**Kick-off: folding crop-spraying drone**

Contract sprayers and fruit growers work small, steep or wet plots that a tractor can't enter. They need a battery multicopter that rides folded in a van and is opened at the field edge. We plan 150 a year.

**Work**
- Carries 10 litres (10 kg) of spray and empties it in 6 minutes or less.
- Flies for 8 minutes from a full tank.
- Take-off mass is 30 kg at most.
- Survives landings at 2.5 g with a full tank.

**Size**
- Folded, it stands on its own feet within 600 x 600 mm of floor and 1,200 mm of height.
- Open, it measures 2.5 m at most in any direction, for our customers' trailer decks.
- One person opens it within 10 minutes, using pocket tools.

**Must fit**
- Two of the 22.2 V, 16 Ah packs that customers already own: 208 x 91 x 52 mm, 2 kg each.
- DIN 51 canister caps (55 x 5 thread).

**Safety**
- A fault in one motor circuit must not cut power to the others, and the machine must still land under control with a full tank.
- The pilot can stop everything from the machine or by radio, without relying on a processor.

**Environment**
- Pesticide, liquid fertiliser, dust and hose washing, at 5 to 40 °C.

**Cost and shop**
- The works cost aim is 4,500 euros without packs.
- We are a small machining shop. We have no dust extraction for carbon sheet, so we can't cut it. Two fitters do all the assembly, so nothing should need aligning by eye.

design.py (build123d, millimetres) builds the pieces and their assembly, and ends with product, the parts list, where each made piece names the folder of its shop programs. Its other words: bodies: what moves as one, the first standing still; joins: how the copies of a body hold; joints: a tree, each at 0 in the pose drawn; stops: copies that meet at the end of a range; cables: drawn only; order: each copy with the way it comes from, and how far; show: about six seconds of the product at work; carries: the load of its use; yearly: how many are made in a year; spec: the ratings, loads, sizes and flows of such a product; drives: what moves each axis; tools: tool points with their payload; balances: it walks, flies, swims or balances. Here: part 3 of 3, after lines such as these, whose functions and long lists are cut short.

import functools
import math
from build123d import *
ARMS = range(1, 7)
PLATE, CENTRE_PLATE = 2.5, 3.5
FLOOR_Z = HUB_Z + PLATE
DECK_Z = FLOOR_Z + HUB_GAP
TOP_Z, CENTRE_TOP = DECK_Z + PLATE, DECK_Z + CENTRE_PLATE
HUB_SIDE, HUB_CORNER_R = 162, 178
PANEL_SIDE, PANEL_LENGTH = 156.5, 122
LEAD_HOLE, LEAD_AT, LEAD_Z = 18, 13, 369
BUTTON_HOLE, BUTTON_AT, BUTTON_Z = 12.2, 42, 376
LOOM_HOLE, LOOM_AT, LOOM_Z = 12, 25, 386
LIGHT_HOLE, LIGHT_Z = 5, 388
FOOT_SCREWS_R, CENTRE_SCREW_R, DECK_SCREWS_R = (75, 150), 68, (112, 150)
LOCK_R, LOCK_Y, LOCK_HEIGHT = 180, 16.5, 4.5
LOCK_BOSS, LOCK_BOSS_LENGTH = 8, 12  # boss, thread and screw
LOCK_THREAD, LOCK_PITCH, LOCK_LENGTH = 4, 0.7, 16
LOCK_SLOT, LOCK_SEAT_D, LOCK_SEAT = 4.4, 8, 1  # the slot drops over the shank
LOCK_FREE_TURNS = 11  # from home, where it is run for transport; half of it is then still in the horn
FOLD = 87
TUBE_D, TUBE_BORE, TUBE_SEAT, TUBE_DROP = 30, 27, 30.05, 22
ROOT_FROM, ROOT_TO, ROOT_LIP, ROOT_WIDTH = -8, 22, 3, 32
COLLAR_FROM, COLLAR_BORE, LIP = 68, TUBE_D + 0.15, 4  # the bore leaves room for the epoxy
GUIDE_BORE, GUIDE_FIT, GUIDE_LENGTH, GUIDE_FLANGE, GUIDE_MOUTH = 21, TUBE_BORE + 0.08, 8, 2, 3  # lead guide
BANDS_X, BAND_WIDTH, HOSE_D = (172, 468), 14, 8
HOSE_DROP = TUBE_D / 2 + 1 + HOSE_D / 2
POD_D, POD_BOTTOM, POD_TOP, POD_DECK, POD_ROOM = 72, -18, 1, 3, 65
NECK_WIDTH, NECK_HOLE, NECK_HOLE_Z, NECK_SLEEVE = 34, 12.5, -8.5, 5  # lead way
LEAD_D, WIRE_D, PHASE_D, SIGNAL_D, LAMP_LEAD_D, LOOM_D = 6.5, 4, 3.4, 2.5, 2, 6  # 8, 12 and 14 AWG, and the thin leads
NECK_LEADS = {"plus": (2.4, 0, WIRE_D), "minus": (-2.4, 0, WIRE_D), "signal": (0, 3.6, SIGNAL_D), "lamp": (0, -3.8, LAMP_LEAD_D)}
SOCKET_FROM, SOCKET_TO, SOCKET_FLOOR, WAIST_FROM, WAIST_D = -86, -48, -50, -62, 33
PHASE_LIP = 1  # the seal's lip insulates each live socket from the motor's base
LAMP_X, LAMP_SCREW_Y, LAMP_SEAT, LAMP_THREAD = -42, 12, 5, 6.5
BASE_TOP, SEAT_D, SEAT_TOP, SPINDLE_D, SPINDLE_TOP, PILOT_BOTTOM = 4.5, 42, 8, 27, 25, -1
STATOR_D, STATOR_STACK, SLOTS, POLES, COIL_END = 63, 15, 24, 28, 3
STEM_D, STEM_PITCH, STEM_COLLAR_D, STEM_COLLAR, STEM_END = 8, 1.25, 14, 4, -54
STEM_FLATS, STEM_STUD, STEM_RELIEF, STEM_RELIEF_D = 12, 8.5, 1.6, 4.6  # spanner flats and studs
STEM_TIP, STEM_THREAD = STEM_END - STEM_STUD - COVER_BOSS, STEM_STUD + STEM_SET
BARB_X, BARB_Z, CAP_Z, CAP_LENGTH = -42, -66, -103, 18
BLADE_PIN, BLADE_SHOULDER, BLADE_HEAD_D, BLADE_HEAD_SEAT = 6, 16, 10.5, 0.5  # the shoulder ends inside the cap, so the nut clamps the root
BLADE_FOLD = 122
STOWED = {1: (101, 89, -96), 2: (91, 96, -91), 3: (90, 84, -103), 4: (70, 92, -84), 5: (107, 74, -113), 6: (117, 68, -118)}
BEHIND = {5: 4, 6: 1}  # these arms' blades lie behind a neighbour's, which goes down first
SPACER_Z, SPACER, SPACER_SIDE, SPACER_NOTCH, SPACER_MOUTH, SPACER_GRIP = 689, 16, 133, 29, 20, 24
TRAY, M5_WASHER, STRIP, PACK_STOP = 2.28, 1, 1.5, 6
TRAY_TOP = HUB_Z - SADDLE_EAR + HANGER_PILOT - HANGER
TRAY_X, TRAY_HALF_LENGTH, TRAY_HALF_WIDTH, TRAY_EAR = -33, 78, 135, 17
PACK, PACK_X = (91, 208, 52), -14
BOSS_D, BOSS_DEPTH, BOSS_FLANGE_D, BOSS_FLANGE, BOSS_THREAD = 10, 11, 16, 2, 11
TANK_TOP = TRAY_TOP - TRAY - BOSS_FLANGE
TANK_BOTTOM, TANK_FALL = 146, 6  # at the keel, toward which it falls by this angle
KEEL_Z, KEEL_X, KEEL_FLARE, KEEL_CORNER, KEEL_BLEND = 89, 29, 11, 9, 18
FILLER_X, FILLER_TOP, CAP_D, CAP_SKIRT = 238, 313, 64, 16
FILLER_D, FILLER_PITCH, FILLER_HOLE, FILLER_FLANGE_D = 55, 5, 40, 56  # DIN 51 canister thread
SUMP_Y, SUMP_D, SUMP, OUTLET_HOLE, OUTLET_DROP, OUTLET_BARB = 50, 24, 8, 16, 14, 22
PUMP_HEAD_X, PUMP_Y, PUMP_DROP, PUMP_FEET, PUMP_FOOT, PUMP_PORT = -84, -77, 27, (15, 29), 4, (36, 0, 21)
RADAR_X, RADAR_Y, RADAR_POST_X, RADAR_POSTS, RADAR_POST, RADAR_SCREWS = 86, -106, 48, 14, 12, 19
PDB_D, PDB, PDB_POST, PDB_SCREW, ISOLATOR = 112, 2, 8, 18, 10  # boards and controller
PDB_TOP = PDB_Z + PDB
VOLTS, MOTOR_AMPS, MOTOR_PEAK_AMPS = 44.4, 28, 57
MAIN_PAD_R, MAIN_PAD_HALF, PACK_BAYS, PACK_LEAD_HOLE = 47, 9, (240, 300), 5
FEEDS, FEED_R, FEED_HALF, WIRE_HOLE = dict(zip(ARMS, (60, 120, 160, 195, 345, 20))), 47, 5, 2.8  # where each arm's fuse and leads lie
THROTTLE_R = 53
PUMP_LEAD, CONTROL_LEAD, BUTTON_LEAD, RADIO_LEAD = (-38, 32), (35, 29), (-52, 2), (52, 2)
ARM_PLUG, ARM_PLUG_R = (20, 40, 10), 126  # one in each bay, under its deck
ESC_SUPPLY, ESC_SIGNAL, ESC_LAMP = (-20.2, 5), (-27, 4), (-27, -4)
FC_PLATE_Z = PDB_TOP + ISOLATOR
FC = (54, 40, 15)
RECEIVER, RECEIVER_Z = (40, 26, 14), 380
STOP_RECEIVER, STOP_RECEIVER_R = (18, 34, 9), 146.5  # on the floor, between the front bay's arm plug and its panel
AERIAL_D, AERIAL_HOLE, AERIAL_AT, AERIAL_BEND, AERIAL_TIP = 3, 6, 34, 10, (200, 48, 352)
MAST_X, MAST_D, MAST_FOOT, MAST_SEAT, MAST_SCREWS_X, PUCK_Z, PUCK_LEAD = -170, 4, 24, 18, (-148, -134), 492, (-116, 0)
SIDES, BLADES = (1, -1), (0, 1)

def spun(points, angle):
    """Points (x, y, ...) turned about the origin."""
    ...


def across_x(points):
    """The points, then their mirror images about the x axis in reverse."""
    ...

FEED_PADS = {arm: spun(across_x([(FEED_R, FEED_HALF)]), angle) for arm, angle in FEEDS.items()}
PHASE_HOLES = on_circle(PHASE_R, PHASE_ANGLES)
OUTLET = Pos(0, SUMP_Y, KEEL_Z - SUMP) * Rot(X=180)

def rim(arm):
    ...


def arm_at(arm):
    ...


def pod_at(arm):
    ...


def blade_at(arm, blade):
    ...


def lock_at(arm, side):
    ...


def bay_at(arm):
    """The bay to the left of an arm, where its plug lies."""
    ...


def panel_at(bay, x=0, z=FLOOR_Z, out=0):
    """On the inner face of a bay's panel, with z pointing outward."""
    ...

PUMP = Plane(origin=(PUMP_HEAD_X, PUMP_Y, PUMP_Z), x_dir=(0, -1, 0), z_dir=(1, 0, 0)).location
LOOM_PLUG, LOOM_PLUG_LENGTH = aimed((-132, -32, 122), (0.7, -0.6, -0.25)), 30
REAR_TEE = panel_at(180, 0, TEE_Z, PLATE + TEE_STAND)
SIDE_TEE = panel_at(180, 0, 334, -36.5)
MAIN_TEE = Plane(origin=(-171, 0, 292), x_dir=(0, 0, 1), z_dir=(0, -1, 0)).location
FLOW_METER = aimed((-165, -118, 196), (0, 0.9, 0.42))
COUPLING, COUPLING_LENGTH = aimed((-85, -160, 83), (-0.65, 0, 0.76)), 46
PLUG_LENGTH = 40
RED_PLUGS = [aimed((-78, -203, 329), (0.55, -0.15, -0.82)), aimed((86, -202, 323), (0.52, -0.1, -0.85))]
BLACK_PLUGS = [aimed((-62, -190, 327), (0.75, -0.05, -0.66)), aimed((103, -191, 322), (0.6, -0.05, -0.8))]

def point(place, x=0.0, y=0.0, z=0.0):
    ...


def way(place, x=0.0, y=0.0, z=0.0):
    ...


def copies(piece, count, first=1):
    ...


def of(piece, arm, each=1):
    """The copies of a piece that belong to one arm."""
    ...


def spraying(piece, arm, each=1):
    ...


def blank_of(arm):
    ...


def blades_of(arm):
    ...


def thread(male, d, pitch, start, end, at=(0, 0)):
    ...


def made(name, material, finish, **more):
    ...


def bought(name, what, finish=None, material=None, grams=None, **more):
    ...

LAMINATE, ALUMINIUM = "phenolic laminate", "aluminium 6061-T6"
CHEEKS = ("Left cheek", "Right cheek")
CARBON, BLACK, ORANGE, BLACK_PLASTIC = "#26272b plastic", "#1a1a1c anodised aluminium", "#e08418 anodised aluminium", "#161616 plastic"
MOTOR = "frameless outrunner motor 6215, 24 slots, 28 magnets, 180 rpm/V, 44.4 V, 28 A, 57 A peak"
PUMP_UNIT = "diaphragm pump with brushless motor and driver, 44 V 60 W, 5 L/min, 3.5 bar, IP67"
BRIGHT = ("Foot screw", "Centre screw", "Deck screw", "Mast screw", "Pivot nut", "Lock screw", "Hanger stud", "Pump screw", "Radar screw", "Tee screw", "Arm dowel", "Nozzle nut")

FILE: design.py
PIECES = {name: entry for piece in [
    *(made(name, LAMINATE, CARBON) for name in ("Lower plate", "Centre plate", "Deck", "Rear deck", "Front panel", "Side panel", "Lead panel", "Rear panel", "Controller plate", "Pump plate", "Radar plate")),
    *(made(name, ALUMINIUM, ORANGE) for name in ("Arm root", "Lock collar")),
    *(made(name, ALUMINIUM, ORANGE, threads=[{"male": False, "d": LOCK_THREAD, "pitch": LOCK_PITCH, "from": [LOCK_R, side * LOCK_Y, LOCK_HEIGHT], "to": [LOCK_R - LOCK_BOSS_LENGTH, side * LOCK_Y, LOCK_HEIGHT]}])
      for name, side in zip(CHEEKS, SIDES)),
    *(made(name, ALUMINIUM, BLACK) for name in ("Motor mount", "Motor base", "Motor bell", "Propeller hub", "Propeller cap", "Skid saddle", "Mast foot")),
    made("Pod cover", ALUMINIUM, BLACK),
    *(made(name, "acetal (POM)", BLACK_PLASTIC) for name in ("Pivot bush", "Lead guide")),
    *(made(name, "stainless steel 303", "stainless steel") for name in ("Motor shaft", "Bearing spacer")),
    made("Nozzle stem", ALUMINIUM, "aluminium", threads=[thread(True, 6, 1, STEM_RELIEF, STEM_STUD), thread(True, STEM_D, STEM_PITCH, STEM_TIP + STEM_THREAD, STEM_TIP)]),
    made("Hanger", ALUMINIUM, "aluminium"),
    made("Skid", ALUMINIUM, "#e6e6e8 anodised aluminium"),
    made("Skid splice", ALUMINIUM, "aluminium"),
    made("Battery tray", "aluminium 5052-H32", "#e4e2df paint"),
    made("Tank", "HDPE", "#ecebe6 plastic"),
    made("Blade CCW", "PA6-GF30", "#1f1e1d plastic"),
    made("Blade CW", "PA6-GF30", "#1f1e1d plastic"),
    made("Spacer", "foam", "#3c3c40 foam"),
    made("Pod gasket", "rubber EPDM", "black rubber"),
    made("Thermal pad", "silicone", "grey rubber"),
    made("Speed controller", "FR4", "green plastic"),
    made("Power board", "FR4", "green plastic"),
    *(bought(name, size, "stainless steel" if name in BRIGHT else None) for name, size in {
        "Foot screw": "ISO7380 M3x8", "Centre screw": "ISO7380 M4x8", "Deck screw": "ISO7380 M3x8", "Post screw": "ISO7380 M3x6", "Isolator screw": "ISO10642 M3x6",
        "Mast screw": "ISO7380 M3x12", "Mast nut": "ISO10511 M3", "Root screw": "ISO4762 M4x25", "Pivot nut": "ISO7040 M5", "Lock screw": "ISO4762 M4x16",
        "Mount screw": "ISO4762 M3x10", "Cover screw": "ISO10642 M3x12", "Lamp screw": "ISO7380 M2.5x10", "Base screw": "ISO7380 M4x8", "Thrust washer": "ISO7089 M6",
        "Shaft screw": "ISO7380 M6x10", "Propeller screw": "ISO4762 M3x22", "Blanking screw": "ISO4026 M6x6",
        "Bearing outer ring": "BEARING 6900", "Bearing inner ring": "BEARING 6900", "Skid bolt": "ISO7380 M5x16", "Saddle screw": "ISO4762 M4x16", "Hanger bolt": "ISO7380 M5x25",
        "Hanger stud": "ISO4026 M5x25", "Pump screw": "ISO7380 M5x16", "Arm dowel": "ISO2338 3x4", "Nozzle nut": "ISO4035 M8",
        "Blade washer": "ISO7089 M5", "Blade nut": "ISO7040 M5",
        "Radar foot screw": "ISO7380 M3x6", "Radar screw": "ISO7380 M3x8", "Tee screw": "ISO7380 M3x25", "Tee nut": "ISO10511 M3"}.items()),
    bought("Arm tube", "carbon fibre tube 30 x 27 x 570, cut and drilled", "#232323 plastic", "carbon fibre", 120),
    bought("Pivot bolt", "low-head shoulder screw 6 x 50, M5", "stainless steel", "stainless steel 304", 15, threads=[thread(True, 5, 0.8, -50, -59.5)]),
    bought("Blade screw", "low-head shoulder screw 6 x 16, M5", "blackened steel", "stainless steel 304", 6, threads=[thread(True, 5, 0.8, -BLADE_SHOULDER, -BLADE_SHOULDER - 9.5)]),
    bought("Blade bush", "knurled bush 6 x 12 x 6 for moulding in", "brass", "brass", 4),
    bought("Floor washer", "ISO7089 M5", "blackened steel"),
    bought("Blade shim", "PTFE shim washer 6.2 x 22 x 0.5", "white plastic", "PTFE", 0.4),
    bought("Wave spring", "wave spring washer for 22 mm bearings, 2 high when free, 25 N at 1", "steel", "spring steel", 0.3),
    bought("Phase socket", "bullet socket 3.5 mm, 60 A", "gold", "brass", 1),
    bought("Phase pin", "sprung bullet pin 3.5 mm for circuit boards, 60 A", "gold", "brass", 1.3),
    bought("Phase seal", "rubber single-wire seal 6.5 x 4, stepped for a 4.6 socket and a 3.4 lead", "black rubber", "rubber EPDM"),
    bought("Tank boss", "spin-weld boss for polyethylene tanks, with a blind M5 brass insert", "#ecebe6 plastic", "HDPE", 4,
           threads=[thread(False, 5, 0.8, BOSS_FLANGE, BOSS_FLANGE - BOSS_THREAD)]),
    bought("Stator", MOTOR, "copper", "copper", 190),
    bought("Magnet ring", MOTOR, BLACK, "steel", 95),
    bought("Arm lamp", "LED navigation lamp 12 V 1 W, sealed", "#dcdcdc plastic", "PC", 4),
    bought("Nozzle body", "nozzle body with anti-drip valve, 8 mm push fit and M8 brass insert", BLACK_PLASTIC, "PP", 26, threads=[thread(False, STEM_D, STEM_PITCH, STEM_END, STEM_END - STEM_STUD - 1)]),
    bought("Nozzle cap", "bayonet nozzle cap with a round seat and gasket, which clamps its tip at any angle", "#f2c012 plastic", "PP", 5),
    bought("Nozzle tip", "flat-fan spray tip 110-015 with screen", "#2f9a4a plastic", "acetal (POM)", 2),
    bought("Hose band", "hose clip for 30 mm tube and 8 mm hose", BLACK_PLASTIC, "PA6", 2),
    bought("Rear tee", "push-fit hose tee 8 mm, black", "#23263a plastic", "acetal (POM)", 12),
    bought("Hose tee", "push-fit hose tee 8 mm, white", "#ecebe6 plastic", "acetal (POM)", 12),
    bought("Hose coupling", "push-fit hose coupling 8 mm, white", "#ecebe6 plastic", "acetal (POM)", 6),
    bought("Deck strip", "self-adhesive hook tape 14 x 100", "black fabric", "fabric", 1),
    bought("Lead grommet", "rubber grommet 18 x 14.5", "black rubber", "rubber EPDM", 1),
    bought("Lead sleeve", "multi-hole cable sealing insert 12.5 x 5", "black rubber", "rubber EPDM"),
    bought("Grommet", "rubber grommet 12 x 9.5", "black rubber", "rubber EPDM", 0.5),
    bought("Aerial grommet", "rubber grommet 6 x 3", "black rubber", "rubber EPDM"),
    bought("Button", "sealed push button 12 mm, 24 V 1 A (arming)", "white plastic", "PC", 6, threads=[thread(True, 12, 1, 0, -10)]),
    bought("Stop button", "sealed latching push button 12 mm, 24 V 1 A", "white plastic", "PC", 6, threads=[thread(True, 12, 1, 0, -10)]),
    bought("Button nut", "panel nut M12 x 1, 14 across flats", "nickel", "brass", 1, threads=[thread(False, 12, 1, 0, 2.5)]),
    bought("Status light", "status LED module 5 V 0.5 W, self-adhesive", "#2b2f2b plastic", "PC", 8),
    bought("Board post", "brass hexagon spacer M3 x 8", "nickel", "brass", 1.3, threads=[thread(False, 3, 0.5, 0, PDB_POST)]),
    bought("Radar post", "hexagon spacer M3 x 12", BLACK, ALUMINIUM, 0.6, threads=[thread(False, 3, 0.5, 0, RADAR_POST)]),
    bought("Isolator", "vibration mount 8 x 10, M3 stud and M3 hole", "black rubber", "steel", 2, threads=[thread(True, 3, 0.5, 0, -6), thread(False, 3, 0.5, ISOLATOR, ISOLATOR - 5)]),
    bought("Arm socket", "sealed keyed connector pair, two poles of 60 A and three signal poles, on foam tape", "#e8b81c plastic", "PA6", 16),
    bought("Flight controller", "sealed flight controller for sprayers with IMU, barometer and return failsafe, 5 V 3 W, on foam tape", "#3a3d42 anodised aluminium", ALUMINIUM, 56),
    bought("Receiver", "sealed 2.4 GHz nine-channel radio receiver with two sleeved aerials, 5 V 0.5 W, on foam tape", BLACK_PLASTIC, "ABS", 14),
    bought("Stop receiver", "sealed 868 MHz remote-control receiver with hard-wired decoder, built-in aerial and latching output, 5 V 0.1 W, with two-button sender, on foam tape", BLACK_PLASTIC, "ABS", 8),
    bought("Mast", "carbon fibre rod 4 x 93", "#232323 plastic", "carbon fibre", 2),
    bought("Satellite receiver", "GNSS receiver and compass 5 V 0.5 W", "#f4f0f0 plastic", "ASA", 36),
    bought("Battery pack", "lithium polymer battery 6S 22.2 V 16 Ah 25C with thermistor and short-circuit protection at 600 A", "#d9d7d3 plastic", "lithium polymer", 2000),
    bought("Battery strap", "hook-and-loop strap 20 x 600", "black fabric", "fabric", 8),
    bought("Grip strip", "self-adhesive anti-slip rubber strip 18 x 170", "black rubber", "rubber EPDM", 5),
    bought("Pack stop", "self-adhesive rubber strip 18 x 6 x 130", "black rubber", "rubber EPDM", 16),
    bought("Red plug", "8 mm anti-spark bullet connector pair 200 A, 350 A for 10 s, red, with a sealing boot over both halves", "#c8202c rubber", "PA6", 20),
    bought("Black plug", "8 mm bullet connector pair 200 A, 350 A for 10 s, black, with a sealing boot over both halves", "black rubber", "PA6", 20),
    bought("Filler neck", "spin-weld filler neck DIN 51 (55 x 5) for polyethylene tanks", "#ecebe6 plastic", "HDPE", 28, threads=[thread(True, FILLER_D, FILLER_PITCH, 0, -CAP_SKIRT - 2)]),
    bought("Filler cap", "vented tank cap DIN 51 (55 x 5)", "#2f8fe0 plastic", "PP", 18, threads=[thread(False, FILLER_D, FILLER_PITCH, -CAP_SKIRT, 0)]),
    bought("Cap gasket", "flat gasket 55 x 42 x 2", "black rubber", "rubber EPDM", 2),
    bought("Outlet bush", "tank sealing bush 16 x 11", "black rubber", "rubber EPDM", 1),
    bought("Outlet strainer", "push-in tank outlet elbow with screen, for 12 mm hose", "white plastic", "PP", 4),
    bought("Pump", PUMP_UNIT, BLACK_PLASTIC, "PA6", 300),
    bought("Pump rotor", PUMP_UNIT, "steel", "steel", 88),
    bought("Pump plug", "sealed keyed connector pair, 3 poles, 10 A", BLACK_PLASTIC, "PA6", 7),
    bought("Flow meter", "in-line flow meter 8 mm, 5 V", "#23263a plastic", "acetal (POM)", 22),
    bought("Radar", "terrain radar 24 GHz, 5 V 1.5 W", "#2c2d31 plastic", "ASA", 70, threads=[thread(False, 3, 0.5, 0, -7, (x, 0)) for x in (RADAR_SCREWS, -RADAR_SCREWS)]),
] for name, entry in piece.items()}

LOCKS, UNFOLDED = [f"lock {a}{letter}" for a in ARMS for letter in "ab"], {f"fold {a}": FOLD for a in ARMS}
LOCK_FREE, LOCK_SHUT, LOCK_OUT = 360 * LOCK_FREE_TURNS, math.ceil(360 * (LIP - LOCK_SEAT) / LOCK_PITCH), math.ceil(360 * LOCK_LENGTH / LOCK_PITCH)
UNLOCKED, LOCKED = dict.fromkeys(LOCKS, LOCK_FREE), dict.fromkeys(LOCKS, LOCK_SHUT)
BODIES, JOINS, JOINTS, STOPS, DRIVES = {"frame": ["Lower plate-1"]}, [], [], [], []
for a in ARMS:
    one = {piece: f"{piece}-{a}" for piece in PIECES}
    outer_rings, inner_rings, bushes, blade_bushes = (of(piece, a, 2) for piece in ("Bearing outer ring", "Bearing inner ring", "Pivot bush", "Blade bush"))
    dowels, pins, sockets, seals = (of(piece, a, 3) for piece in ("Arm dowel", "Phase pin", "Phase socket", "Phase seal"))
    fittings, shims = [one[piece] for piece in ("Arm root", "Lock collar", "Motor mount")], of("Blade shim", a, 4)
    nozzle_parts = [copy for piece in ("Nozzle stem", "Nozzle body", "Nozzle cap", "Nozzle tip", "Nozzle nut") for copy in spraying(piece, a)]
    BODIES[f"arm {a}"] = [*fittings, *(one[piece] for piece in ("Root screw", "Arm tube", "Lead guide", "Pod gasket", "Speed controller", "Thermal pad", "Pod cover", "Arm lamp",
                                                                "Motor base", "Stator", "Wave spring")),
                          *bushes, *dowels, *outer_rings, *pins, *sockets, *seals, *of("Lead sleeve", a, 2), *of("Mount screw", a, 2), *of("Cover screw", a, 4), *of("Lamp screw", a, 2),
                          *of("Base screw", a, 4), *spraying("Hose band", a, 2), *nozzle_parts, *blank_of(a)]
    BODIES[f"rotor {a}"] = [*(one[piece] for piece in ("Motor bell", "Magnet ring", "Motor shaft", "Bearing spacer", "Thrust washer", "Shaft screw", "Propeller hub", "Propeller cap")),
                            *inner_rings, *shims, *of("Propeller screw", a, 4), *(copy for piece in ("Blade screw", "Blade washer", "Blade nut") for copy in of(piece, a, 2))]
    # Root and motor mount are slit clamps; the collar is bonded with two-part epoxy. Each has a dowel through the tube's wall
    JOINS += [*([copy, one["Arm tube"], how] for copy, how in zip(fittings, ("clamp", "glue", "clamp"))), *([*pair, "press"] for pair in zip(dowels, fittings)),
              *([copy, one["Arm root"], "press"] for copy in (*bushes, one["Lead guide"])), *([copy, one["Arm tube"], "clamp"] for copy in spraying("Hose band", a, 2)),
              [one["Arm socket"], "Lower plate-1", "glue"], *([copy, one["Motor mount"], "press"] for copy in (*of("Lead sleeve", a, 2), *seals)),
              *([copy, one["Speed controller"], "solder"] for copy in pins), *([*pair, "press"] for pair in zip(sockets, seals)),
              [outer_rings[0], one["Motor base"], "press"], [one["Stator"], one["Motor base"], "glue"], [one["Magnet ring"], one["Motor bell"], "glue"],
              [one["Motor shaft"], one["Motor bell"], "press"], *([*pair, "overmould"] for pair in zip(blades_of(a), blade_bushes))]
    if nozzle_parts:
        JOINS += [[nozzle_parts[2], nozzle_parts[1], "press"]]  # a quarter-turn bayonet over a gasket
    earlier = [BEHIND[a]] if a in BEHIND else []
    freed = {**{f"lock {k}{letter}": LOCK_FREE for k in (*earlier, a) for letter in "ab"}, **{f"fold {k}": FOLD for k in earlier}}
    flying = {**freed, f"fold {a}": FOLD}
    spread = {f"blade {a}{'ab'[b]}": -STOWED[a][1 + b] for b in BLADES}
    JOINTS += [{"name": f"fold {a}", "type": "hinge", "on": "frame", "moves": f"arm {a}", "at": point(arm_at(a)), "axis": way(rim(a), y=1), "range": [0, FOLD],
                "holds_by": ["Spacer-1", one["Arm tube"]], "after": freed},  # the spacer holds it folded; open, the two lock screws clamp its collar
               {"name": f"rotor {a}", "type": "hinge", "on": f"arm {a}", "moves": f"rotor {a}", "at": point(pod_at(a), z=SPINDLE_TOP / 2), "axis": way(pod_at(a), z=1), "after": {**flying, **spread}}]
    STOPS += [{"joint": f"fold {a}", "at": 0, "between": [one["Arm root"], "Centre plate-1"]}, {"joint": f"fold {a}", "at": FOLD, "between": [one["Lock collar"], one["Left cheek"]]}]
    DRIVES += [{"joint": f"rotor {a}", "by": [one["Stator"], one["Magnet ring"]], "rated": 1.5, "peak": 3.0, "speed": 5600 * 6, "brake": False}]
    for b, name in enumerate(spread):
        BODIES[name] = [blades_of(a)[b], blade_bushes[b]]
        JOINTS += [{"name": name, "type": "hinge", "on": f"rotor {a}", "moves": name, "at": point(blade_at(a, b)), "axis": way(pod_at(a), z=1),
                    "range": [spread[name] - BLADE_FOLD, spread[name] + BLADE_FOLD], "holds_by": [shims[2 * b + 1], blades_of(a)[b]],
                    "after": {**flying, **{other: angle for other, angle in spread.items() if other != name}}}]
    for side, letter, screw, cheek in zip(SIDES, "ab", of("Lock screw", a, 2), CHEEKS):  # a nylon patch on each lock screw keeps it from shaking loose
        name = f"lock {a}{letter}"
        BODIES[name] = [screw]
        JOINTS += [{"name": name, "type": "screw", "on": "frame", "moves": name, "at": point(lock_at(a, side)), "axis": way(lock_at(a, side), z=1), "pitch": LOCK_PITCH,
                    "range": [0, LOCK_OUT], "comes_out": True}]
        STOPS += [{"joint": name, "at": 0, "between": [screw, one[cheek]]}]
BODIES |= {"spacer": ["Spacer-1"], "pump": ["Pump rotor-1"], "filler cap": ["Filler cap-1", "Cap gasket-1"]}

JOINTS += [{"name": "spacer", "type": "slide", "on": "frame", "moves": "spacer", "at": [0, 0, SPACER_Z], "axis": [0, 0, 1], "range": [0, 500], "loose": True, "after": {**UNLOCKED, **UNFOLDED}},
           {"name": "pump", "type": "hinge", "on": "frame", "moves": "pump", "at": point(PUMP, z=75), "axis": way(PUMP, z=1)},
           {"name": "filler cap", "type": "screw", "on": "frame", "moves": "filler cap", "at": [FILLER_X, 0, FILLER_TOP], "axis": [0, 0, 1], "pitch": FILLER_PITCH, "range": [0, 1440], "comes_out": True}]
DRIVES += [{"joint": "pump", "by": ["Pump-1", "Pump rotor-1"], "rated": 0.15, "peak": 0.3, "speed": 3000 * 6, "brake": False}]
# Controller, radio and stop receivers, arm plugs, light and strips stick by tape; the straps close by hook and loop
# The other screws in metal have threadlocker, which also seals the pod cover's holes. It isn't listed
# Blades are paired to 0.1 g and each rotor is balanced on a stand, with putty in its bell
# Filler neck and bosses are spin-welded to the tank, polyethylene to polyethylene, and the tank is then tried for leaks
# Each skid has one splice bonded in, which slides into the other skid, so that one skid can be changed alone
JOINS += [*([copy, "Tank-1", "weld"] for copy in copies("Tank boss", 8)), *([*pair, "glue"] for pair in zip(copies("Skid", 2), copies("Skid splice", 2))),
          *([copy, skid, "clamp"] for copy, skid in zip(copies("Skid saddle", 4), ("Skid-2", "Skid-2", "Skid-1", "Skid-1"))),
          ["Flight controller-1", "Controller plate-1", "glue"], ["Receiver-1", "Front panel-1", "glue"], ["Stop receiver-1", "Lower plate-1", "glue"], ["Status light-1", "Rear panel-1", "glue"],
          ["Mast-1", "Mast foot-1", "glue"], ["Satellite receiver-1", "Mast-1", "glue"], *([copy, "Battery tray-1", "glue"] for copy in copies("Grip strip", 2) + copies("Pack stop", 2)),
          *([copy, "Centre plate-1", "glue"] for copy in copies("Deck strip", 2)), *([s, p, "tie"] for s in copies("Battery strap", 2) for p in copies("Battery pack", 2)),
          ["Filler neck-1", "Tank-1", "weld"], ["Outlet bush-1", "Tank-1", "press"], ["Outlet strainer-1", "Outlet bush-1", "press"], ["Cap gasket-1", "Filler cap-1", "press"]]


def put(what, source=(0, 0, 1), travel=40, **more):
    return {"put": [what] if isinstance(what, str) else list(what), "from": list(source), "travel": travel, **more}


def via(what, *legs):
    """Comes in by several straight moves (way, length), listed from its place outward."""
    return {"put": [what] if isinstance(what, str) else list(what), "path": [[round(v * length, 3) for v in heading] for heading, length in legs]}


def first(copy):
    return {"put": [copy]}


def arm_steps(a):
    one = {piece: f"{piece}-{a}" for piece in PIECES}
    up, down, out, back, left, right = (way(pod_at(a), *v) for v in ((0, 0, 1), (0, 0, -1), (1, 0, 0), (-1, 0, 0), (0, 1, 0), (0, -1, 0)))
    lower, upper = zip(of("Bearing outer ring", a, 2), of("Bearing inner ring", a, 2))
    dowels, shims, blades = of("Arm dowel", a, 3), of("Blade shim", a, 4), list(zip(blades_of(a), of("Blade bush", a, 2)))
    steps = [{"group": f"bell {a}", "steps": [first(one["Motor bell"]), put(one["Motor shaft"], up), put(one["Magnet ring"], down), put(upper, down), put(one["Bearing spacer"], down)]},
             {"group": f"motor {a}", "steps": [first(one["Motor base"]), put(lower, down, 20), put(one["Wave spring"], up, 20), put(one["Stator"], up), put(f"@bell {a}", up),
                                               put(one["Thrust washer"], down, 10), put(one["Shaft screw"], down, 20), *(put(of(piece, a, 3), down, 10) for piece in ("Phase seal", "Phase socket"))]},
             {"group": f"controller {a}", "steps": [first(one["Speed controller"]), put(of("Phase pin", a, 3), up, 10)]},
             {"group": f"pod {a}", "steps": [
                 first(one["Motor mount"]), via(of("Lead sleeve", a, 2)[1], (out, 25), (down, 25)), put(of("Lead sleeve", a, 2)[0], back, 45),
                 put(f"@motor {a}", up, 30), put(of("Base screw", a, 4), down), put(f"@controller {a}", down, 25), *(put(one[piece], down, 20) for piece in ("Pod gasket", "Thermal pad", "Pod cover")),
                 put(of("Cover screw", a, 4), down, 20), put(one["Arm lamp"], down, 20), put(of("Lamp screw", a, 2), down, 20),
                 *(put(copy, down, 20) for piece in ("Nozzle stem", "Nozzle nut", "Nozzle body", "Nozzle tip", "Nozzle cap") for copy in spraying(piece, a)), *(put(copy, down, 15) for copy in blank_of(a))]},
             *({"group": blade.lower(), "steps": [first(bush), put(blade, up, 20)]} for blade, bush in blades),
             {"group": f"propeller {a}", "steps": [
                 first(one["Propeller hub"]), put(of("Blade screw", a, 2), down, 35), put(shims[0::2], up, 30), *(put(f"@{blade.lower()}", up) for blade, _ in blades[::-1 if a % 2 else 1]),
                 put(shims[1::2], up, 20), put(one["Propeller cap"], up, 20), put(of("Blade washer", a, 2), up, 20), put(of("Blade nut", a, 2), up, 20)]},
             {"group": f"arm {a}", "steps": [
                 first(one["Arm tube"]), *(put(copy, out, 450) for copy in spraying("Hose band", a, 2)), put(one["Lock collar"], back, 120), put(one["Arm root"], back), put(f"@pod {a}", out, 50),
                 put(dowels, down, 10), put(one["Root screw"], left), put(of("Mount screw", a, 2), up, 30), put(one["Lead guide"], back, 15),
                 *(put(copy, side, 20) for copy, side in zip(of("Pivot bush", a, 2), (left, right))), put(f"@propeller {a}", up, 20), put(of("Propeller screw", a, 4), up, 30)]},
             via(f"@arm {a}", (ABOVE, 7), (way(rim(a), x=1), 250)), via(one["Pivot bolt"], (left, 61), (ABOVE, 25), (way(bay_at(a), x=1), 150)),
             via(one["Pivot nut"], (right, 10), (ABOVE, 25), (way(bay_at(a - 1), x=1), 150)), put(of("Lock screw", a, 2), way(rim(a), x=1), 25)]
    return steps


ABOVE, BELOW, REAR, FRONT, LEFT, RIGHT = (0, 0, 1), (0, 0, -1), (-1, 0, 0), (1, 0, 0), (0, 1, 0), (0, -1, 0)
# Each pair of cheeks is lined up on a mandrel through its pivot holes while the foot screws are tightened
# All leads are soldered to the power board, and plugged into the flight controller, before the centre plate closes over them; the arms then plug in under the decks
ORDER = [
    first("Lower plate-1"), put(copies("Left cheek", 6) + copies("Right cheek", 6)), put(copies("Foot screw", 24), BELOW, 20), put(copies("Board post", 4)), put(copies("Post screw", 4), BELOW, 20),
    put(copies("Skid saddle", 4), BELOW, 20), put(copies("Floor washer", 4), travel=50), put(copies("Skid bolt", 4), travel=50),
    put("Power board-1", travel=60), put(copies("Arm socket", 6), travel=60), put("Stop receiver-1", travel=60),
    put(copies("Isolator", 4)), put("Controller plate-1"), put(copies("Isolator screw", 4)), put("Flight controller-1"),
    {"group": "rear panel", "steps": [first("Rear panel-1"), put("Grommet-1", REAR, 10), put(["Button-1", "Stop button-1"], REAR, 25), put(copies("Button nut", 2), FRONT, 25),
                                      put("Status light-1", REAR, 10), put("Rear tee-1", REAR, 20), put("Tee screw-1", REAR, 30), put("Tee nut-1", FRONT, 15)]},
    {"group": "front panel", "steps": [first("Front panel-1"), put(copies("Aerial grommet", 2), FRONT, 10), put("Receiver-1", REAR, 10)]},
    put("@rear panel", travel=60), put("@front panel", travel=60), put(copies("Side panel", 2) + copies("Lead panel", 2), travel=60),
    *(put(f"Lead grommet-{k}", way(panel_at(bay), z=1), 10) for k, bay in enumerate(PACK_BAYS, 1)),
    put("Centre plate-1"), put(copies("Centre screw", 12), travel=20), put(copies("Deck strip", 2), travel=10),
    *(step for k, side, end in ((1, RIGHT, LEFT), (2, LEFT, RIGHT))
      for step in ({"group": f"skid {k}", "steps": [first(f"Skid-{k}"), put(f"Skid splice-{k}", end, 110)]}, put(f"@skid {k}", side, 200))),
    put(["Saddle screw-1", "Saddle screw-4"], FRONT, 25), put(["Saddle screw-2", "Saddle screw-3"], REAR, 25),
    {"group": "tray", "steps": [first("Battery tray-1"), put(copies("Grip strip", 2) + copies("Pack stop", 2), travel=10), {"put": copies("Battery strap", 2), "in_place": "threaded"}]},
    *({"group": f"hanger {k}", "steps": [first(f"Hanger-{k}"), put(f"Hanger stud-{k}", BELOW, 20)]} for k in range(1, 5)),
    {"group": "radar", "steps": [first("Pump plate-1"), put(copies("Radar post", 2)), put(copies("Radar foot screw", 2), BELOW, 15),
                                 put("Radar plate-1"), put("Radar-1", BELOW, 20), put(copies("Radar screw", 4), travel=15)]},
    {"group": "cap", "steps": [first("Filler cap-1"), put("Cap gasket-1", BELOW, 30)]},
    {"group": "tank", "steps": [first("Tank-1"), put(copies("Tank boss", 4), travel=15), put(copies("Tank boss", 4, 5), BELOW, 15), put("Filler neck-1", travel=10),
                                put("Outlet bush-1", BELOW, 15), put("Outlet strainer-1", BELOW, 20), put("@tray", travel=30),
                                *(put(f"@hanger {k}", travel=20) for k in range(1, 5)), put("@cap"), put("@radar", BELOW, 30), put(["Pump-1", "Pump rotor-1"], BELOW, 20),
                                put(copies("Pump screw", 4), BELOW, 60)]},
    put("@tank", BELOW, 360), put(copies("Floor washer", 4, 5), travel=50), put(copies("Hanger bolt", 4), travel=50),
    *(step for a in (5, 6, 1) for step in arm_steps(a)), put("Spacer-1", way(rim(3), x=1), 250), *(step for a in (2, 3, 4) for step in arm_steps(a)),
    {"group": "rear deck", "steps": [first("Rear deck-1"), put("Grommet-2", travel=10), put("Mast foot-1", travel=10), put(copies("Mast screw", 2), travel=20), put(copies("Mast nut", 2), BELOW, 15),
                                     put("Mast-1", travel=30), put("Satellite receiver-1", travel=20)]},
    *(via(copy, (ABOVE, 16), (way(Rot(Z=bay), x=1), 120)) for copy, bay in zip([*copies("Deck", 5), "@rear deck"], (0, 60, 120, 240, 300, 180))),
    *(via(of("Deck screw", a, 4), (ABOVE, 22), (way(rim(a), x=1), 150)) for a in ARMS),
    via(copies("Battery pack", 2), (ABOVE, PACK_STOP - STRIP + 0.3), (RIGHT, 300)),
    put(copies("Red plug", 2) + copies("Black plug", 2), RIGHT, 50), put(["Flow meter-1", "Pump plug-1", "Hose coupling-1"], REAR, 30), put("Hose tee-1", BELOW, 10), put("Hose tee-2", REAR, 30),
]


def on(body, place, at, heading):
    return [body, point(place, *at), way(place, *heading)]


def fixed(at, heading):
    return on("frame", Pos(), at, heading)


def cable(d, finish, *stations):
    return {"d": d, "finish": finish, "through": list(stations)}


RED, BLACK_WIRE, SIGNAL, HOSE = "#c8202c rubber", "black rubber", "grey rubber", "clear"
DOWNWARD, OUTWARD = BELOW, FRONT
FC_Z = FC_PLATE_Z + PLATE + FC[2] / 2
LOOP_X, LOOP_Y, LOOP_R, LOOP_Z, LOOP_RISE = 66, 17, 14, 379, 4.5  # each arm's leads loop round the inner end of a cheek, and the loop takes up their 42 mm of travel


def arm_lead(a, k, name, colour, pad, end):
    """From the power board to the arm's plug, and from the plug by the loop, the guide and the tube to the speed controller."""
    arm, pod, bay, (y, z, d) = f"arm {a}", pod_at(a), bay_at(a), NECK_LEADS[name]
    pole, level, height, beside = ARM_PLUG_R + 6 * k, FLOOR_Z + ARM_PLUG[2] / 2, LOOP_Z + LOOP_RISE * k, LOOP_Y + LOOP_R
    return [cable(d, colour, fixed((*pad, PDB_TOP), ABOVE), on("frame", rim(a + 1), (LOOP_X, -beside, height), OUTWARD), on("frame", rim(a + 1), (pole - 12, -beside, level + 4), OUTWARD),
                  on("frame", bay, (pole, ARM_PLUG[1] / 2, level), RIGHT)),
            cable(d, colour, on("frame", bay, (pole, -ARM_PLUG[1] / 2, level), RIGHT), on("frame", rim(a), (pole - 12, beside, level + 4), REAR), on("frame", rim(a), (LOOP_X, beside, height), REAR),
                  on("frame", rim(a), (LOOP_X - LOOP_R, LOOP_Y, height), RIGHT), on("frame", rim(a), (LOOP_X, LOOP_Y - LOOP_R, height), OUTWARD),
                  on(arm, arm_at(a), (ROOT_FROM - GUIDE_FLANGE, y, z - TUBE_DROP), OUTWARD), on(arm, pod, (SOCKET_FLOOR - 5, y, NECK_HOLE_Z + z), OUTWARD),
                  on(arm, pod, (-POD_ROOM / 2, y, NECK_HOLE_Z + z), OUTWARD), on(arm, pod, (*end, POD_BOTTOM), (0.4, 0, -0.9)))]


def arm_cables(a):
    arm, pod, (plus, minus), (_, lamp_z, _) = f"arm {a}", pod_at(a), FEED_PADS[a], NECK_LEADS["lamp"]
    leads = [*arm_lead(a, -1, "plus", RED, plus, ESC_SUPPLY), *arm_lead(a, 0, "minus", BLACK_WIRE, minus, across_x([ESC_SUPPLY])[1]),
             *arm_lead(a, 1, "signal", SIGNAL, spun([(THROTTLE_R, 0)], FEEDS[a])[0], ESC_SIGNAL)]
    phases = [cable(PHASE_D, BLACK_WIRE, on(arm, pod, (*hole, POD_TOP - PHASE_LIP), ABOVE), on(arm, pod, (*hole, SEAT_TOP - COIL_END), ABOVE)) for hole in PHASE_HOLES]
    lamp = cable(LAMP_LEAD_D, SIGNAL, on(arm, pod, (LAMP_X, 0, POD_BOTTOM), ABOVE), on(arm, pod, (-POD_ROOM / 2 - NECK_SLEEVE, 0, NECK_HOLE_Z + lamp_z), OUTWARD),
                 on(arm, pod, (-POD_ROOM / 2, 0, NECK_HOLE_Z + lamp_z), OUTWARD), on(arm, pod, (*ESC_LAMP, POD_BOTTOM), DOWNWARD))
    return [*leads, *phases, lamp]


def main_leads(bay, hole, side, colour, plug, loop, pack_x):
    """From the power board through a panel to a plug, and from the plug to a pack."""
    turn, wire = Rot(Z=bay), side * (LEAD_D / 2 + 0.1)
    return [cable(LEAD_D, colour, on("frame", turn, (MAIN_PAD_R, side * MAIN_PAD_HALF, PDB_TOP + LEAD_D / 2), OUTWARD), on("frame", turn, (CENTRE_SCREW_R + 4, wire, LEAD_Z), OUTWARD),
                  on("frame", turn, (PANEL_SIDE - 4, hole + wire, LEAD_Z), OUTWARD), on("frame", turn, (HUB_SIDE + 1, hole + wire, LEAD_Z), OUTWARD), on("frame", plug, (0, 0, 0), ABOVE)),
            cable(LEAD_D, colour, on("frame", plug, (0, 0, PLUG_LENGTH), ABOVE), *(fixed(*station) for station in loop), fixed((pack_x, -PACK[1] / 2, TRAY_TOP + 35), (0, 1, 0)))]


def loom(dy, dx):
    """Out of the rear panel and down behind the tank."""
    return [fixed((8 - PANEL_SIDE, LOOM_AT + dy, LOOM_Z + dx), REAR), fixed((-HUB_SIDE, LOOM_AT + dy, LOOM_Z + dx), REAR), fixed((-186 - dx, LOOM_AT + dy, 360), DOWNWARD),
            fixed((-184 - dx, 15 + dy, 215), (0.05, -0.1, -1))]


def aerial(side):
    """From the receiver's back through its grommet, and ahead of the hub's plates."""
    back, y = PANEL_SIDE - RECEIVER[2], side * AERIAL_AT
    return cable(AERIAL_D, BLACK_WIRE, fixed((back, y - 2 * side * AERIAL_BEND, RECEIVER_Z), REAR), fixed((back - AERIAL_BEND, y - side * AERIAL_BEND, RECEIVER_Z), (0, side, 0)),
                 fixed((back, y, RECEIVER_Z), FRONT), fixed((HUB_SIDE, y, RECEIVER_Z), FRONT), fixed((AERIAL_TIP[0], side * AERIAL_TIP[1], AERIAL_TIP[2]), (0.7, 0.3 * side, -0.6)))


def nozzle_hose(a, *stations):
    arm, hose = f"arm {a}", -TUBE_DROP - HOSE_DROP
    return cable(HOSE_D, HOSE, *stations, *(on(arm, arm_at(a), (x + along, 0, hose), OUTWARD) for x in BANDS_X for along in (0, BAND_WIDTH)),
                 on(arm, pod_at(a), (BARB_X, 0, BARB_Z - 1), OUTWARD))


def rear_hose(a, y):
    return nozzle_hose(a, on("frame", REAR_TEE, (-22 * y, 0, 0), (-y, 0, 0)), fixed((-186, 75 * y, 360), (-0.15, y, -0.25)), fixed((-170, 135 * y, 355), (0.5, 0.85 * y, 0.1)),
                       fixed((-146, 176 * y, 425), (0.2, 0.1 * y, 1)), fixed((-125, 125 * y, 510), (0.1, -0.75 * y, 0.7)))


def side_hose(a, y):
    return nozzle_hose(a, on("frame", SIDE_TEE, (-22 * y, 0, 0), (-y, 0, 0)), fixed((-115, 75 * y, 334), (0, y, 0)), fixed((-70, 165 * y, 346), (0.75, 0.65 * y, 0)),
                       fixed((-32, 200 * y, 385), (0.2, 0.15 * y, 1)), fixed((-4, 166 * y, 475), (0.15, -0.4 * y, 1)))


REAR_FC = -FC[0] / 2
# Supply: two 22.2 V 16 Ah 25C packs (400 A), linked in series on the power board through a current sensor; their 200 A plugs are the isolator.
#   44.4 V, 77 A in hover, 168 A lasting and 290 A for five seconds, to which the flight controller holds it: packs, 8 AWG leads, power board.
#   44.4 V, 28 A lasting and 57 A peak, behind a 60 A fuse for each arm: 60 A plug, 12 AWG pair in the tube, speed controller. One arm's fault leaves five flying.
#   44.4 V, 1.5 A behind a 5 A fuse on the power board: the loom to the pump, which has its own driver and takes its PWM through the same loom.
#   5 V, 1.5 A from the power board's converter, behind a 2 A fuse: the stop receiver and the flight controller, and from the latter receiver, satellite receiver, status light, flow meter and radar.
#   12 V, 0.15 A and 3.3 V, made on each speed controller: gate drivers, arm lamp and microcontroller.
# Motors: three phases through bullet plugs from each speed controller, which senses back-EMF, trips at 57 A by its shunt and derates by its thermistor; no brakes or encoders.
#   Each arm's three-core signal lead carries throttle, the stop line and ground. The speed controller answers along the throttle wire.
#   On the power board a diode in each arm's branch of the stop line, and in the pump's, keeps a short to ground in its own branch.
#   One more, in the stop button's lead, lets the flight controller tell the button's trial from the sender's.
# Radio: the receiver listens on whichever of its two aerials has the stronger signal.
# Failsafe: a lost radio link or low packs stop only the pump. The aircraft holds its height by the radar, then flies home by the satellite receiver and lands;
#   without a fix it lands where it is. The rotors stop by themselves only once it has landed.
# Start: the arming button only allows a start, and only after all six speed controllers have answered a trial stop by the button and one by the stop sender.
#   The pilot then leaves the ring of rotors, and starts them from the transmitter.
# Stop: the latching stop button, or the stop receiver worked by its own guarded sender, grounds the stop line. That shuts off the gate supply
#   of all six speed controllers and holds the pump's PWM low, with no processor between. A lost link or a broken wire leaves the line open.
#   When all six speed controllers report a stop, the flight controller disarms, so that releasing the line doesn't restart the rotors.
CABLES = [
    *(run for a in ARMS for run in arm_cables(a)),
    *main_leads(PACK_BAYS[0], LEAD_AT, -1, RED, RED_PLUGS[0], [((-38, -184, 274), (0.25, 1, 0)), ((-48, -145, 305), (-0.35, 0.7, 0.65))], TRAY_X - 30),
    *main_leads(PACK_BAYS[0], LEAD_AT, 1, BLACK_WIRE, BLACK_PLUGS[0], [((-14, -168, 284), (0.1, 1, 0)), ((-30, -135, 310), (-0.5, 0.7, 0.55))], TRAY_X - 12),
    *main_leads(PACK_BAYS[1], -LEAD_AT, -1, RED, RED_PLUGS[1], [((120, -182, 267), (0.1, 1, 0)), ((85, -145, 315), (-0.75, 0.3, 0.6))], TRAY_X + 52),
    *main_leads(PACK_BAYS[1], -LEAD_AT, 1, BLACK_WIRE, BLACK_PLUGS[1], [((139, -168, 272), (0.1, 1, 0)), ((100, -136, 318), (-0.8, 0.2, 0.5))], TRAY_X + 68),
    cable(WIRE_D, SIGNAL, fixed((*CONTROL_LEAD, PDB_TOP), ABOVE), fixed((-REAR_FC, 12, FC_Z), (-0.8, -0.6, 0))),
    cable(SIGNAL_D, SIGNAL, fixed((PANEL_SIDE - RECEIVER[2], 6, RECEIVER_Z + 8), REAR), fixed((CENTRE_SCREW_R, 0, FC_Z + 5), REAR), fixed((-REAR_FC, 0, FC_Z + 5), REAR)),
    cable(2, SIGNAL, fixed((STOP_RECEIVER_R - 6.5, 0, FLOOR_Z + STOP_RECEIVER[2]), ABOVE), fixed((CENTRE_SCREW_R, 0, RECEIVER_Z - 5), REAR), fixed((*RADIO_LEAD, PDB_TOP), DOWNWARD)),
    cable(3, BLACK_WIRE, fixed((MAST_X, 27, PUCK_Z + 11), (0, 1, -0.4)), fixed((MAST_X + 4, 42, PUCK_Z - 18), (0.2, -0.2, -1)), fixed((PUCK_LEAD[0] - 14, 10, TOP_Z + 26), (0.7, -0.55, -0.55)),
          fixed((*PUCK_LEAD, DECK_Z), DOWNWARD), fixed((PUCK_LEAD[0] + 14, 0, FC_Z - 1), FRONT), fixed((REAR_FC, 0, FC_Z + 4), FRONT)),
    cable(2, SIGNAL, fixed((-PANEL_SIDE - PLATE, 0, LIGHT_Z), FRONT), fixed((-PANEL_SIDE + 6, 0, LIGHT_Z), FRONT), fixed((-90, -4, FC_Z + 4), FRONT), fixed((REAR_FC, -4, FC_Z + 4), FRONT)),
    *(cable(2, SIGNAL, fixed((17 - PANEL_SIDE - PLATE, y * BUTTON_AT, BUTTON_Z), FRONT), fixed((-120, y * 26, BUTTON_Z + 2), (0.7, -0.7 * y, 0.1)), fixed((-75, 0, height), FRONT), end)
      for y, height, end in ((-1, FC_Z + 2, fixed((REAR_FC, -8, FC_Z - 3), FRONT)), (1, BUTTON_Z, fixed((*BUTTON_LEAD, PDB_TOP), DOWNWARD)))),
    cable(LOOM_D, BLACK_WIRE, fixed((*PUMP_LEAD, PDB_TOP + LOOM_D / 2), (0, -1, 0)), fixed((-68, 0, PDB_TOP + 5), REAR), fixed((-85, 0, PDB_TOP + 5), REAR), *loom(0, -1),
          fixed((-166, -6, 150), (0.5, -0.45, -0.75)), on("frame", LOOM_PLUG, (0, 0, 0), ABOVE)),
    cable(WIRE_D, RED, on("frame", LOOM_PLUG, (0, 0, LOOM_PLUG_LENGTH), ABOVE), fixed((-62, -76, 100), (0.8, -0.2, -0.55)), on("frame", PUMP, (0, -24, 46), (0, 1, 0.4))),
    cable(2, BLACK_WIRE, fixed((REAR_FC, 4, FC_Z + 1), REAR), fixed((-85, 5, FC_Z + 1), REAR), *loom(1.2, 3), fixed((-160, 2, 140), (0.7, -0.2, -0.6)), fixed((-35, -15, 85), (1, -0.1, -0.1)),
          fixed((30, -22, 84), (1, -0.3, 0)), fixed((RADAR_X - 8, RADAR_Y + 48, KEEL_Z), (0.5, -0.7, 0.1)), fixed((RADAR_X, RADAR_Y + 24, KEEL_Z + 2), (0, -1, 0))),
    cable(2, BLACK_WIRE, fixed((REAR_FC, 1, FC_Z), REAR), fixed((-85, 2, FC_Z), REAR), *loom(-1.2, 3), fixed((-180, -20, 180), (0.1, -1, 0)), on("frame", FLOW_METER, (0, 0, 24), (0, 0, -1))),
    cable(12, HOSE, on("frame", OUTLET, (-OUTLET_BARB, 0, OUTLET_DROP), REAR), fixed((-63, 8, 62), (0, -1, -0.05)), on("frame", PUMP, (-PUMP_PORT[0], *PUMP_PORT[1:]), FRONT)),
    cable(HOSE_D, HOSE, on("frame", PUMP, PUMP_PORT, FRONT), on("frame", COUPLING, (0, 0, 0), ABOVE)),
    cable(HOSE_D, HOSE, on("frame", COUPLING, (0, 0, COUPLING_LENGTH), ABOVE), fixed((-158, -154, 166), (-0.4, 0.4, 0.82)), on("frame", FLOW_METER, (0, 0, 0), ABOVE)),
    cable(HOSE_D, HOSE, on("frame", FLOW_METER, (0, 0, 36), ABOVE), on("frame", MAIN_TEE, (-22, 0, 0), FRONT)),
    cable(HOSE_D, HOSE, on("frame", MAIN_TEE, (22, 0, 0), FRONT), on("frame", REAR_TEE, (0, -23, 0), (0, 1, 0))),
    cable(HOSE_D, HOSE, on("frame", MAIN_TEE, (0, -23, 0), (0, -1, 0)), on("frame", SIDE_TEE, (0, -23, 0), (0, 1, 0))),
    side_hose(2, 1), rear_hose(3, 1), rear_hose(4, -1), side_hose(5, -1),
    *(aerial(side) for side in SIDES),
]

SHOW = [{"move": UNLOCKED, "seconds": 0.4},
        {"move": {f"fold {a}": FOLD for a in BEHIND.values()}, "seconds": 0.8},
        {"move": UNFOLDED, "seconds": 0.9},
        {"move": {"spacer": 500, **LOCKED, **{f"blade {a}{'ab'[b]}": -STOWED[a][1 + b] for a in ARMS for b in BLADES}}, "seconds": 1.2},
        {"move": {**{f"rotor {a}": 2160 if a % 2 else -2160 for a in ARMS}, "pump": 2160}, "seconds": 3, "steady": True}]

TANK_BAR = 0.05  # the cap is vented: the tank bears only its liquid's head, at up to 2.5 g

product = {
    "name": "Folding six-rotor crop sprayer, 10 L",
    "yearly": 150,
    "pieces": PIECES,
    "bodies": BODIES,
    "joins": JOINS,
    "joints": JOINTS,
    "stops": STOPS,
    "drives": DRIVES,
    "tools": [{"on": "Tank-1", "at": [0, 0, (TANK_BOTTOM + TANK_TOP) / 2], "payload_kg": 10}],
    "balances": True,
    "carries": [{"on": ["Tank-1"], "newtons": 100}],
    "cables": CABLES,
    "order": ORDER,
    "show": SHOW,
    "spec": {"grams": 16000,
             "volts": VOLTS,
             "loads": [{"in": "Tank-1", "bar": TANK_BAR}],
             "flows": [{"of": "water", "bar": TANK_BAR, "in": [FILLER_X, 0, FILLER_TOP - 8], "out": point(OUTLET, 3 - OUTLET_BARB, 0, OUTLET_DROP), "bore": 7.5}]},
}
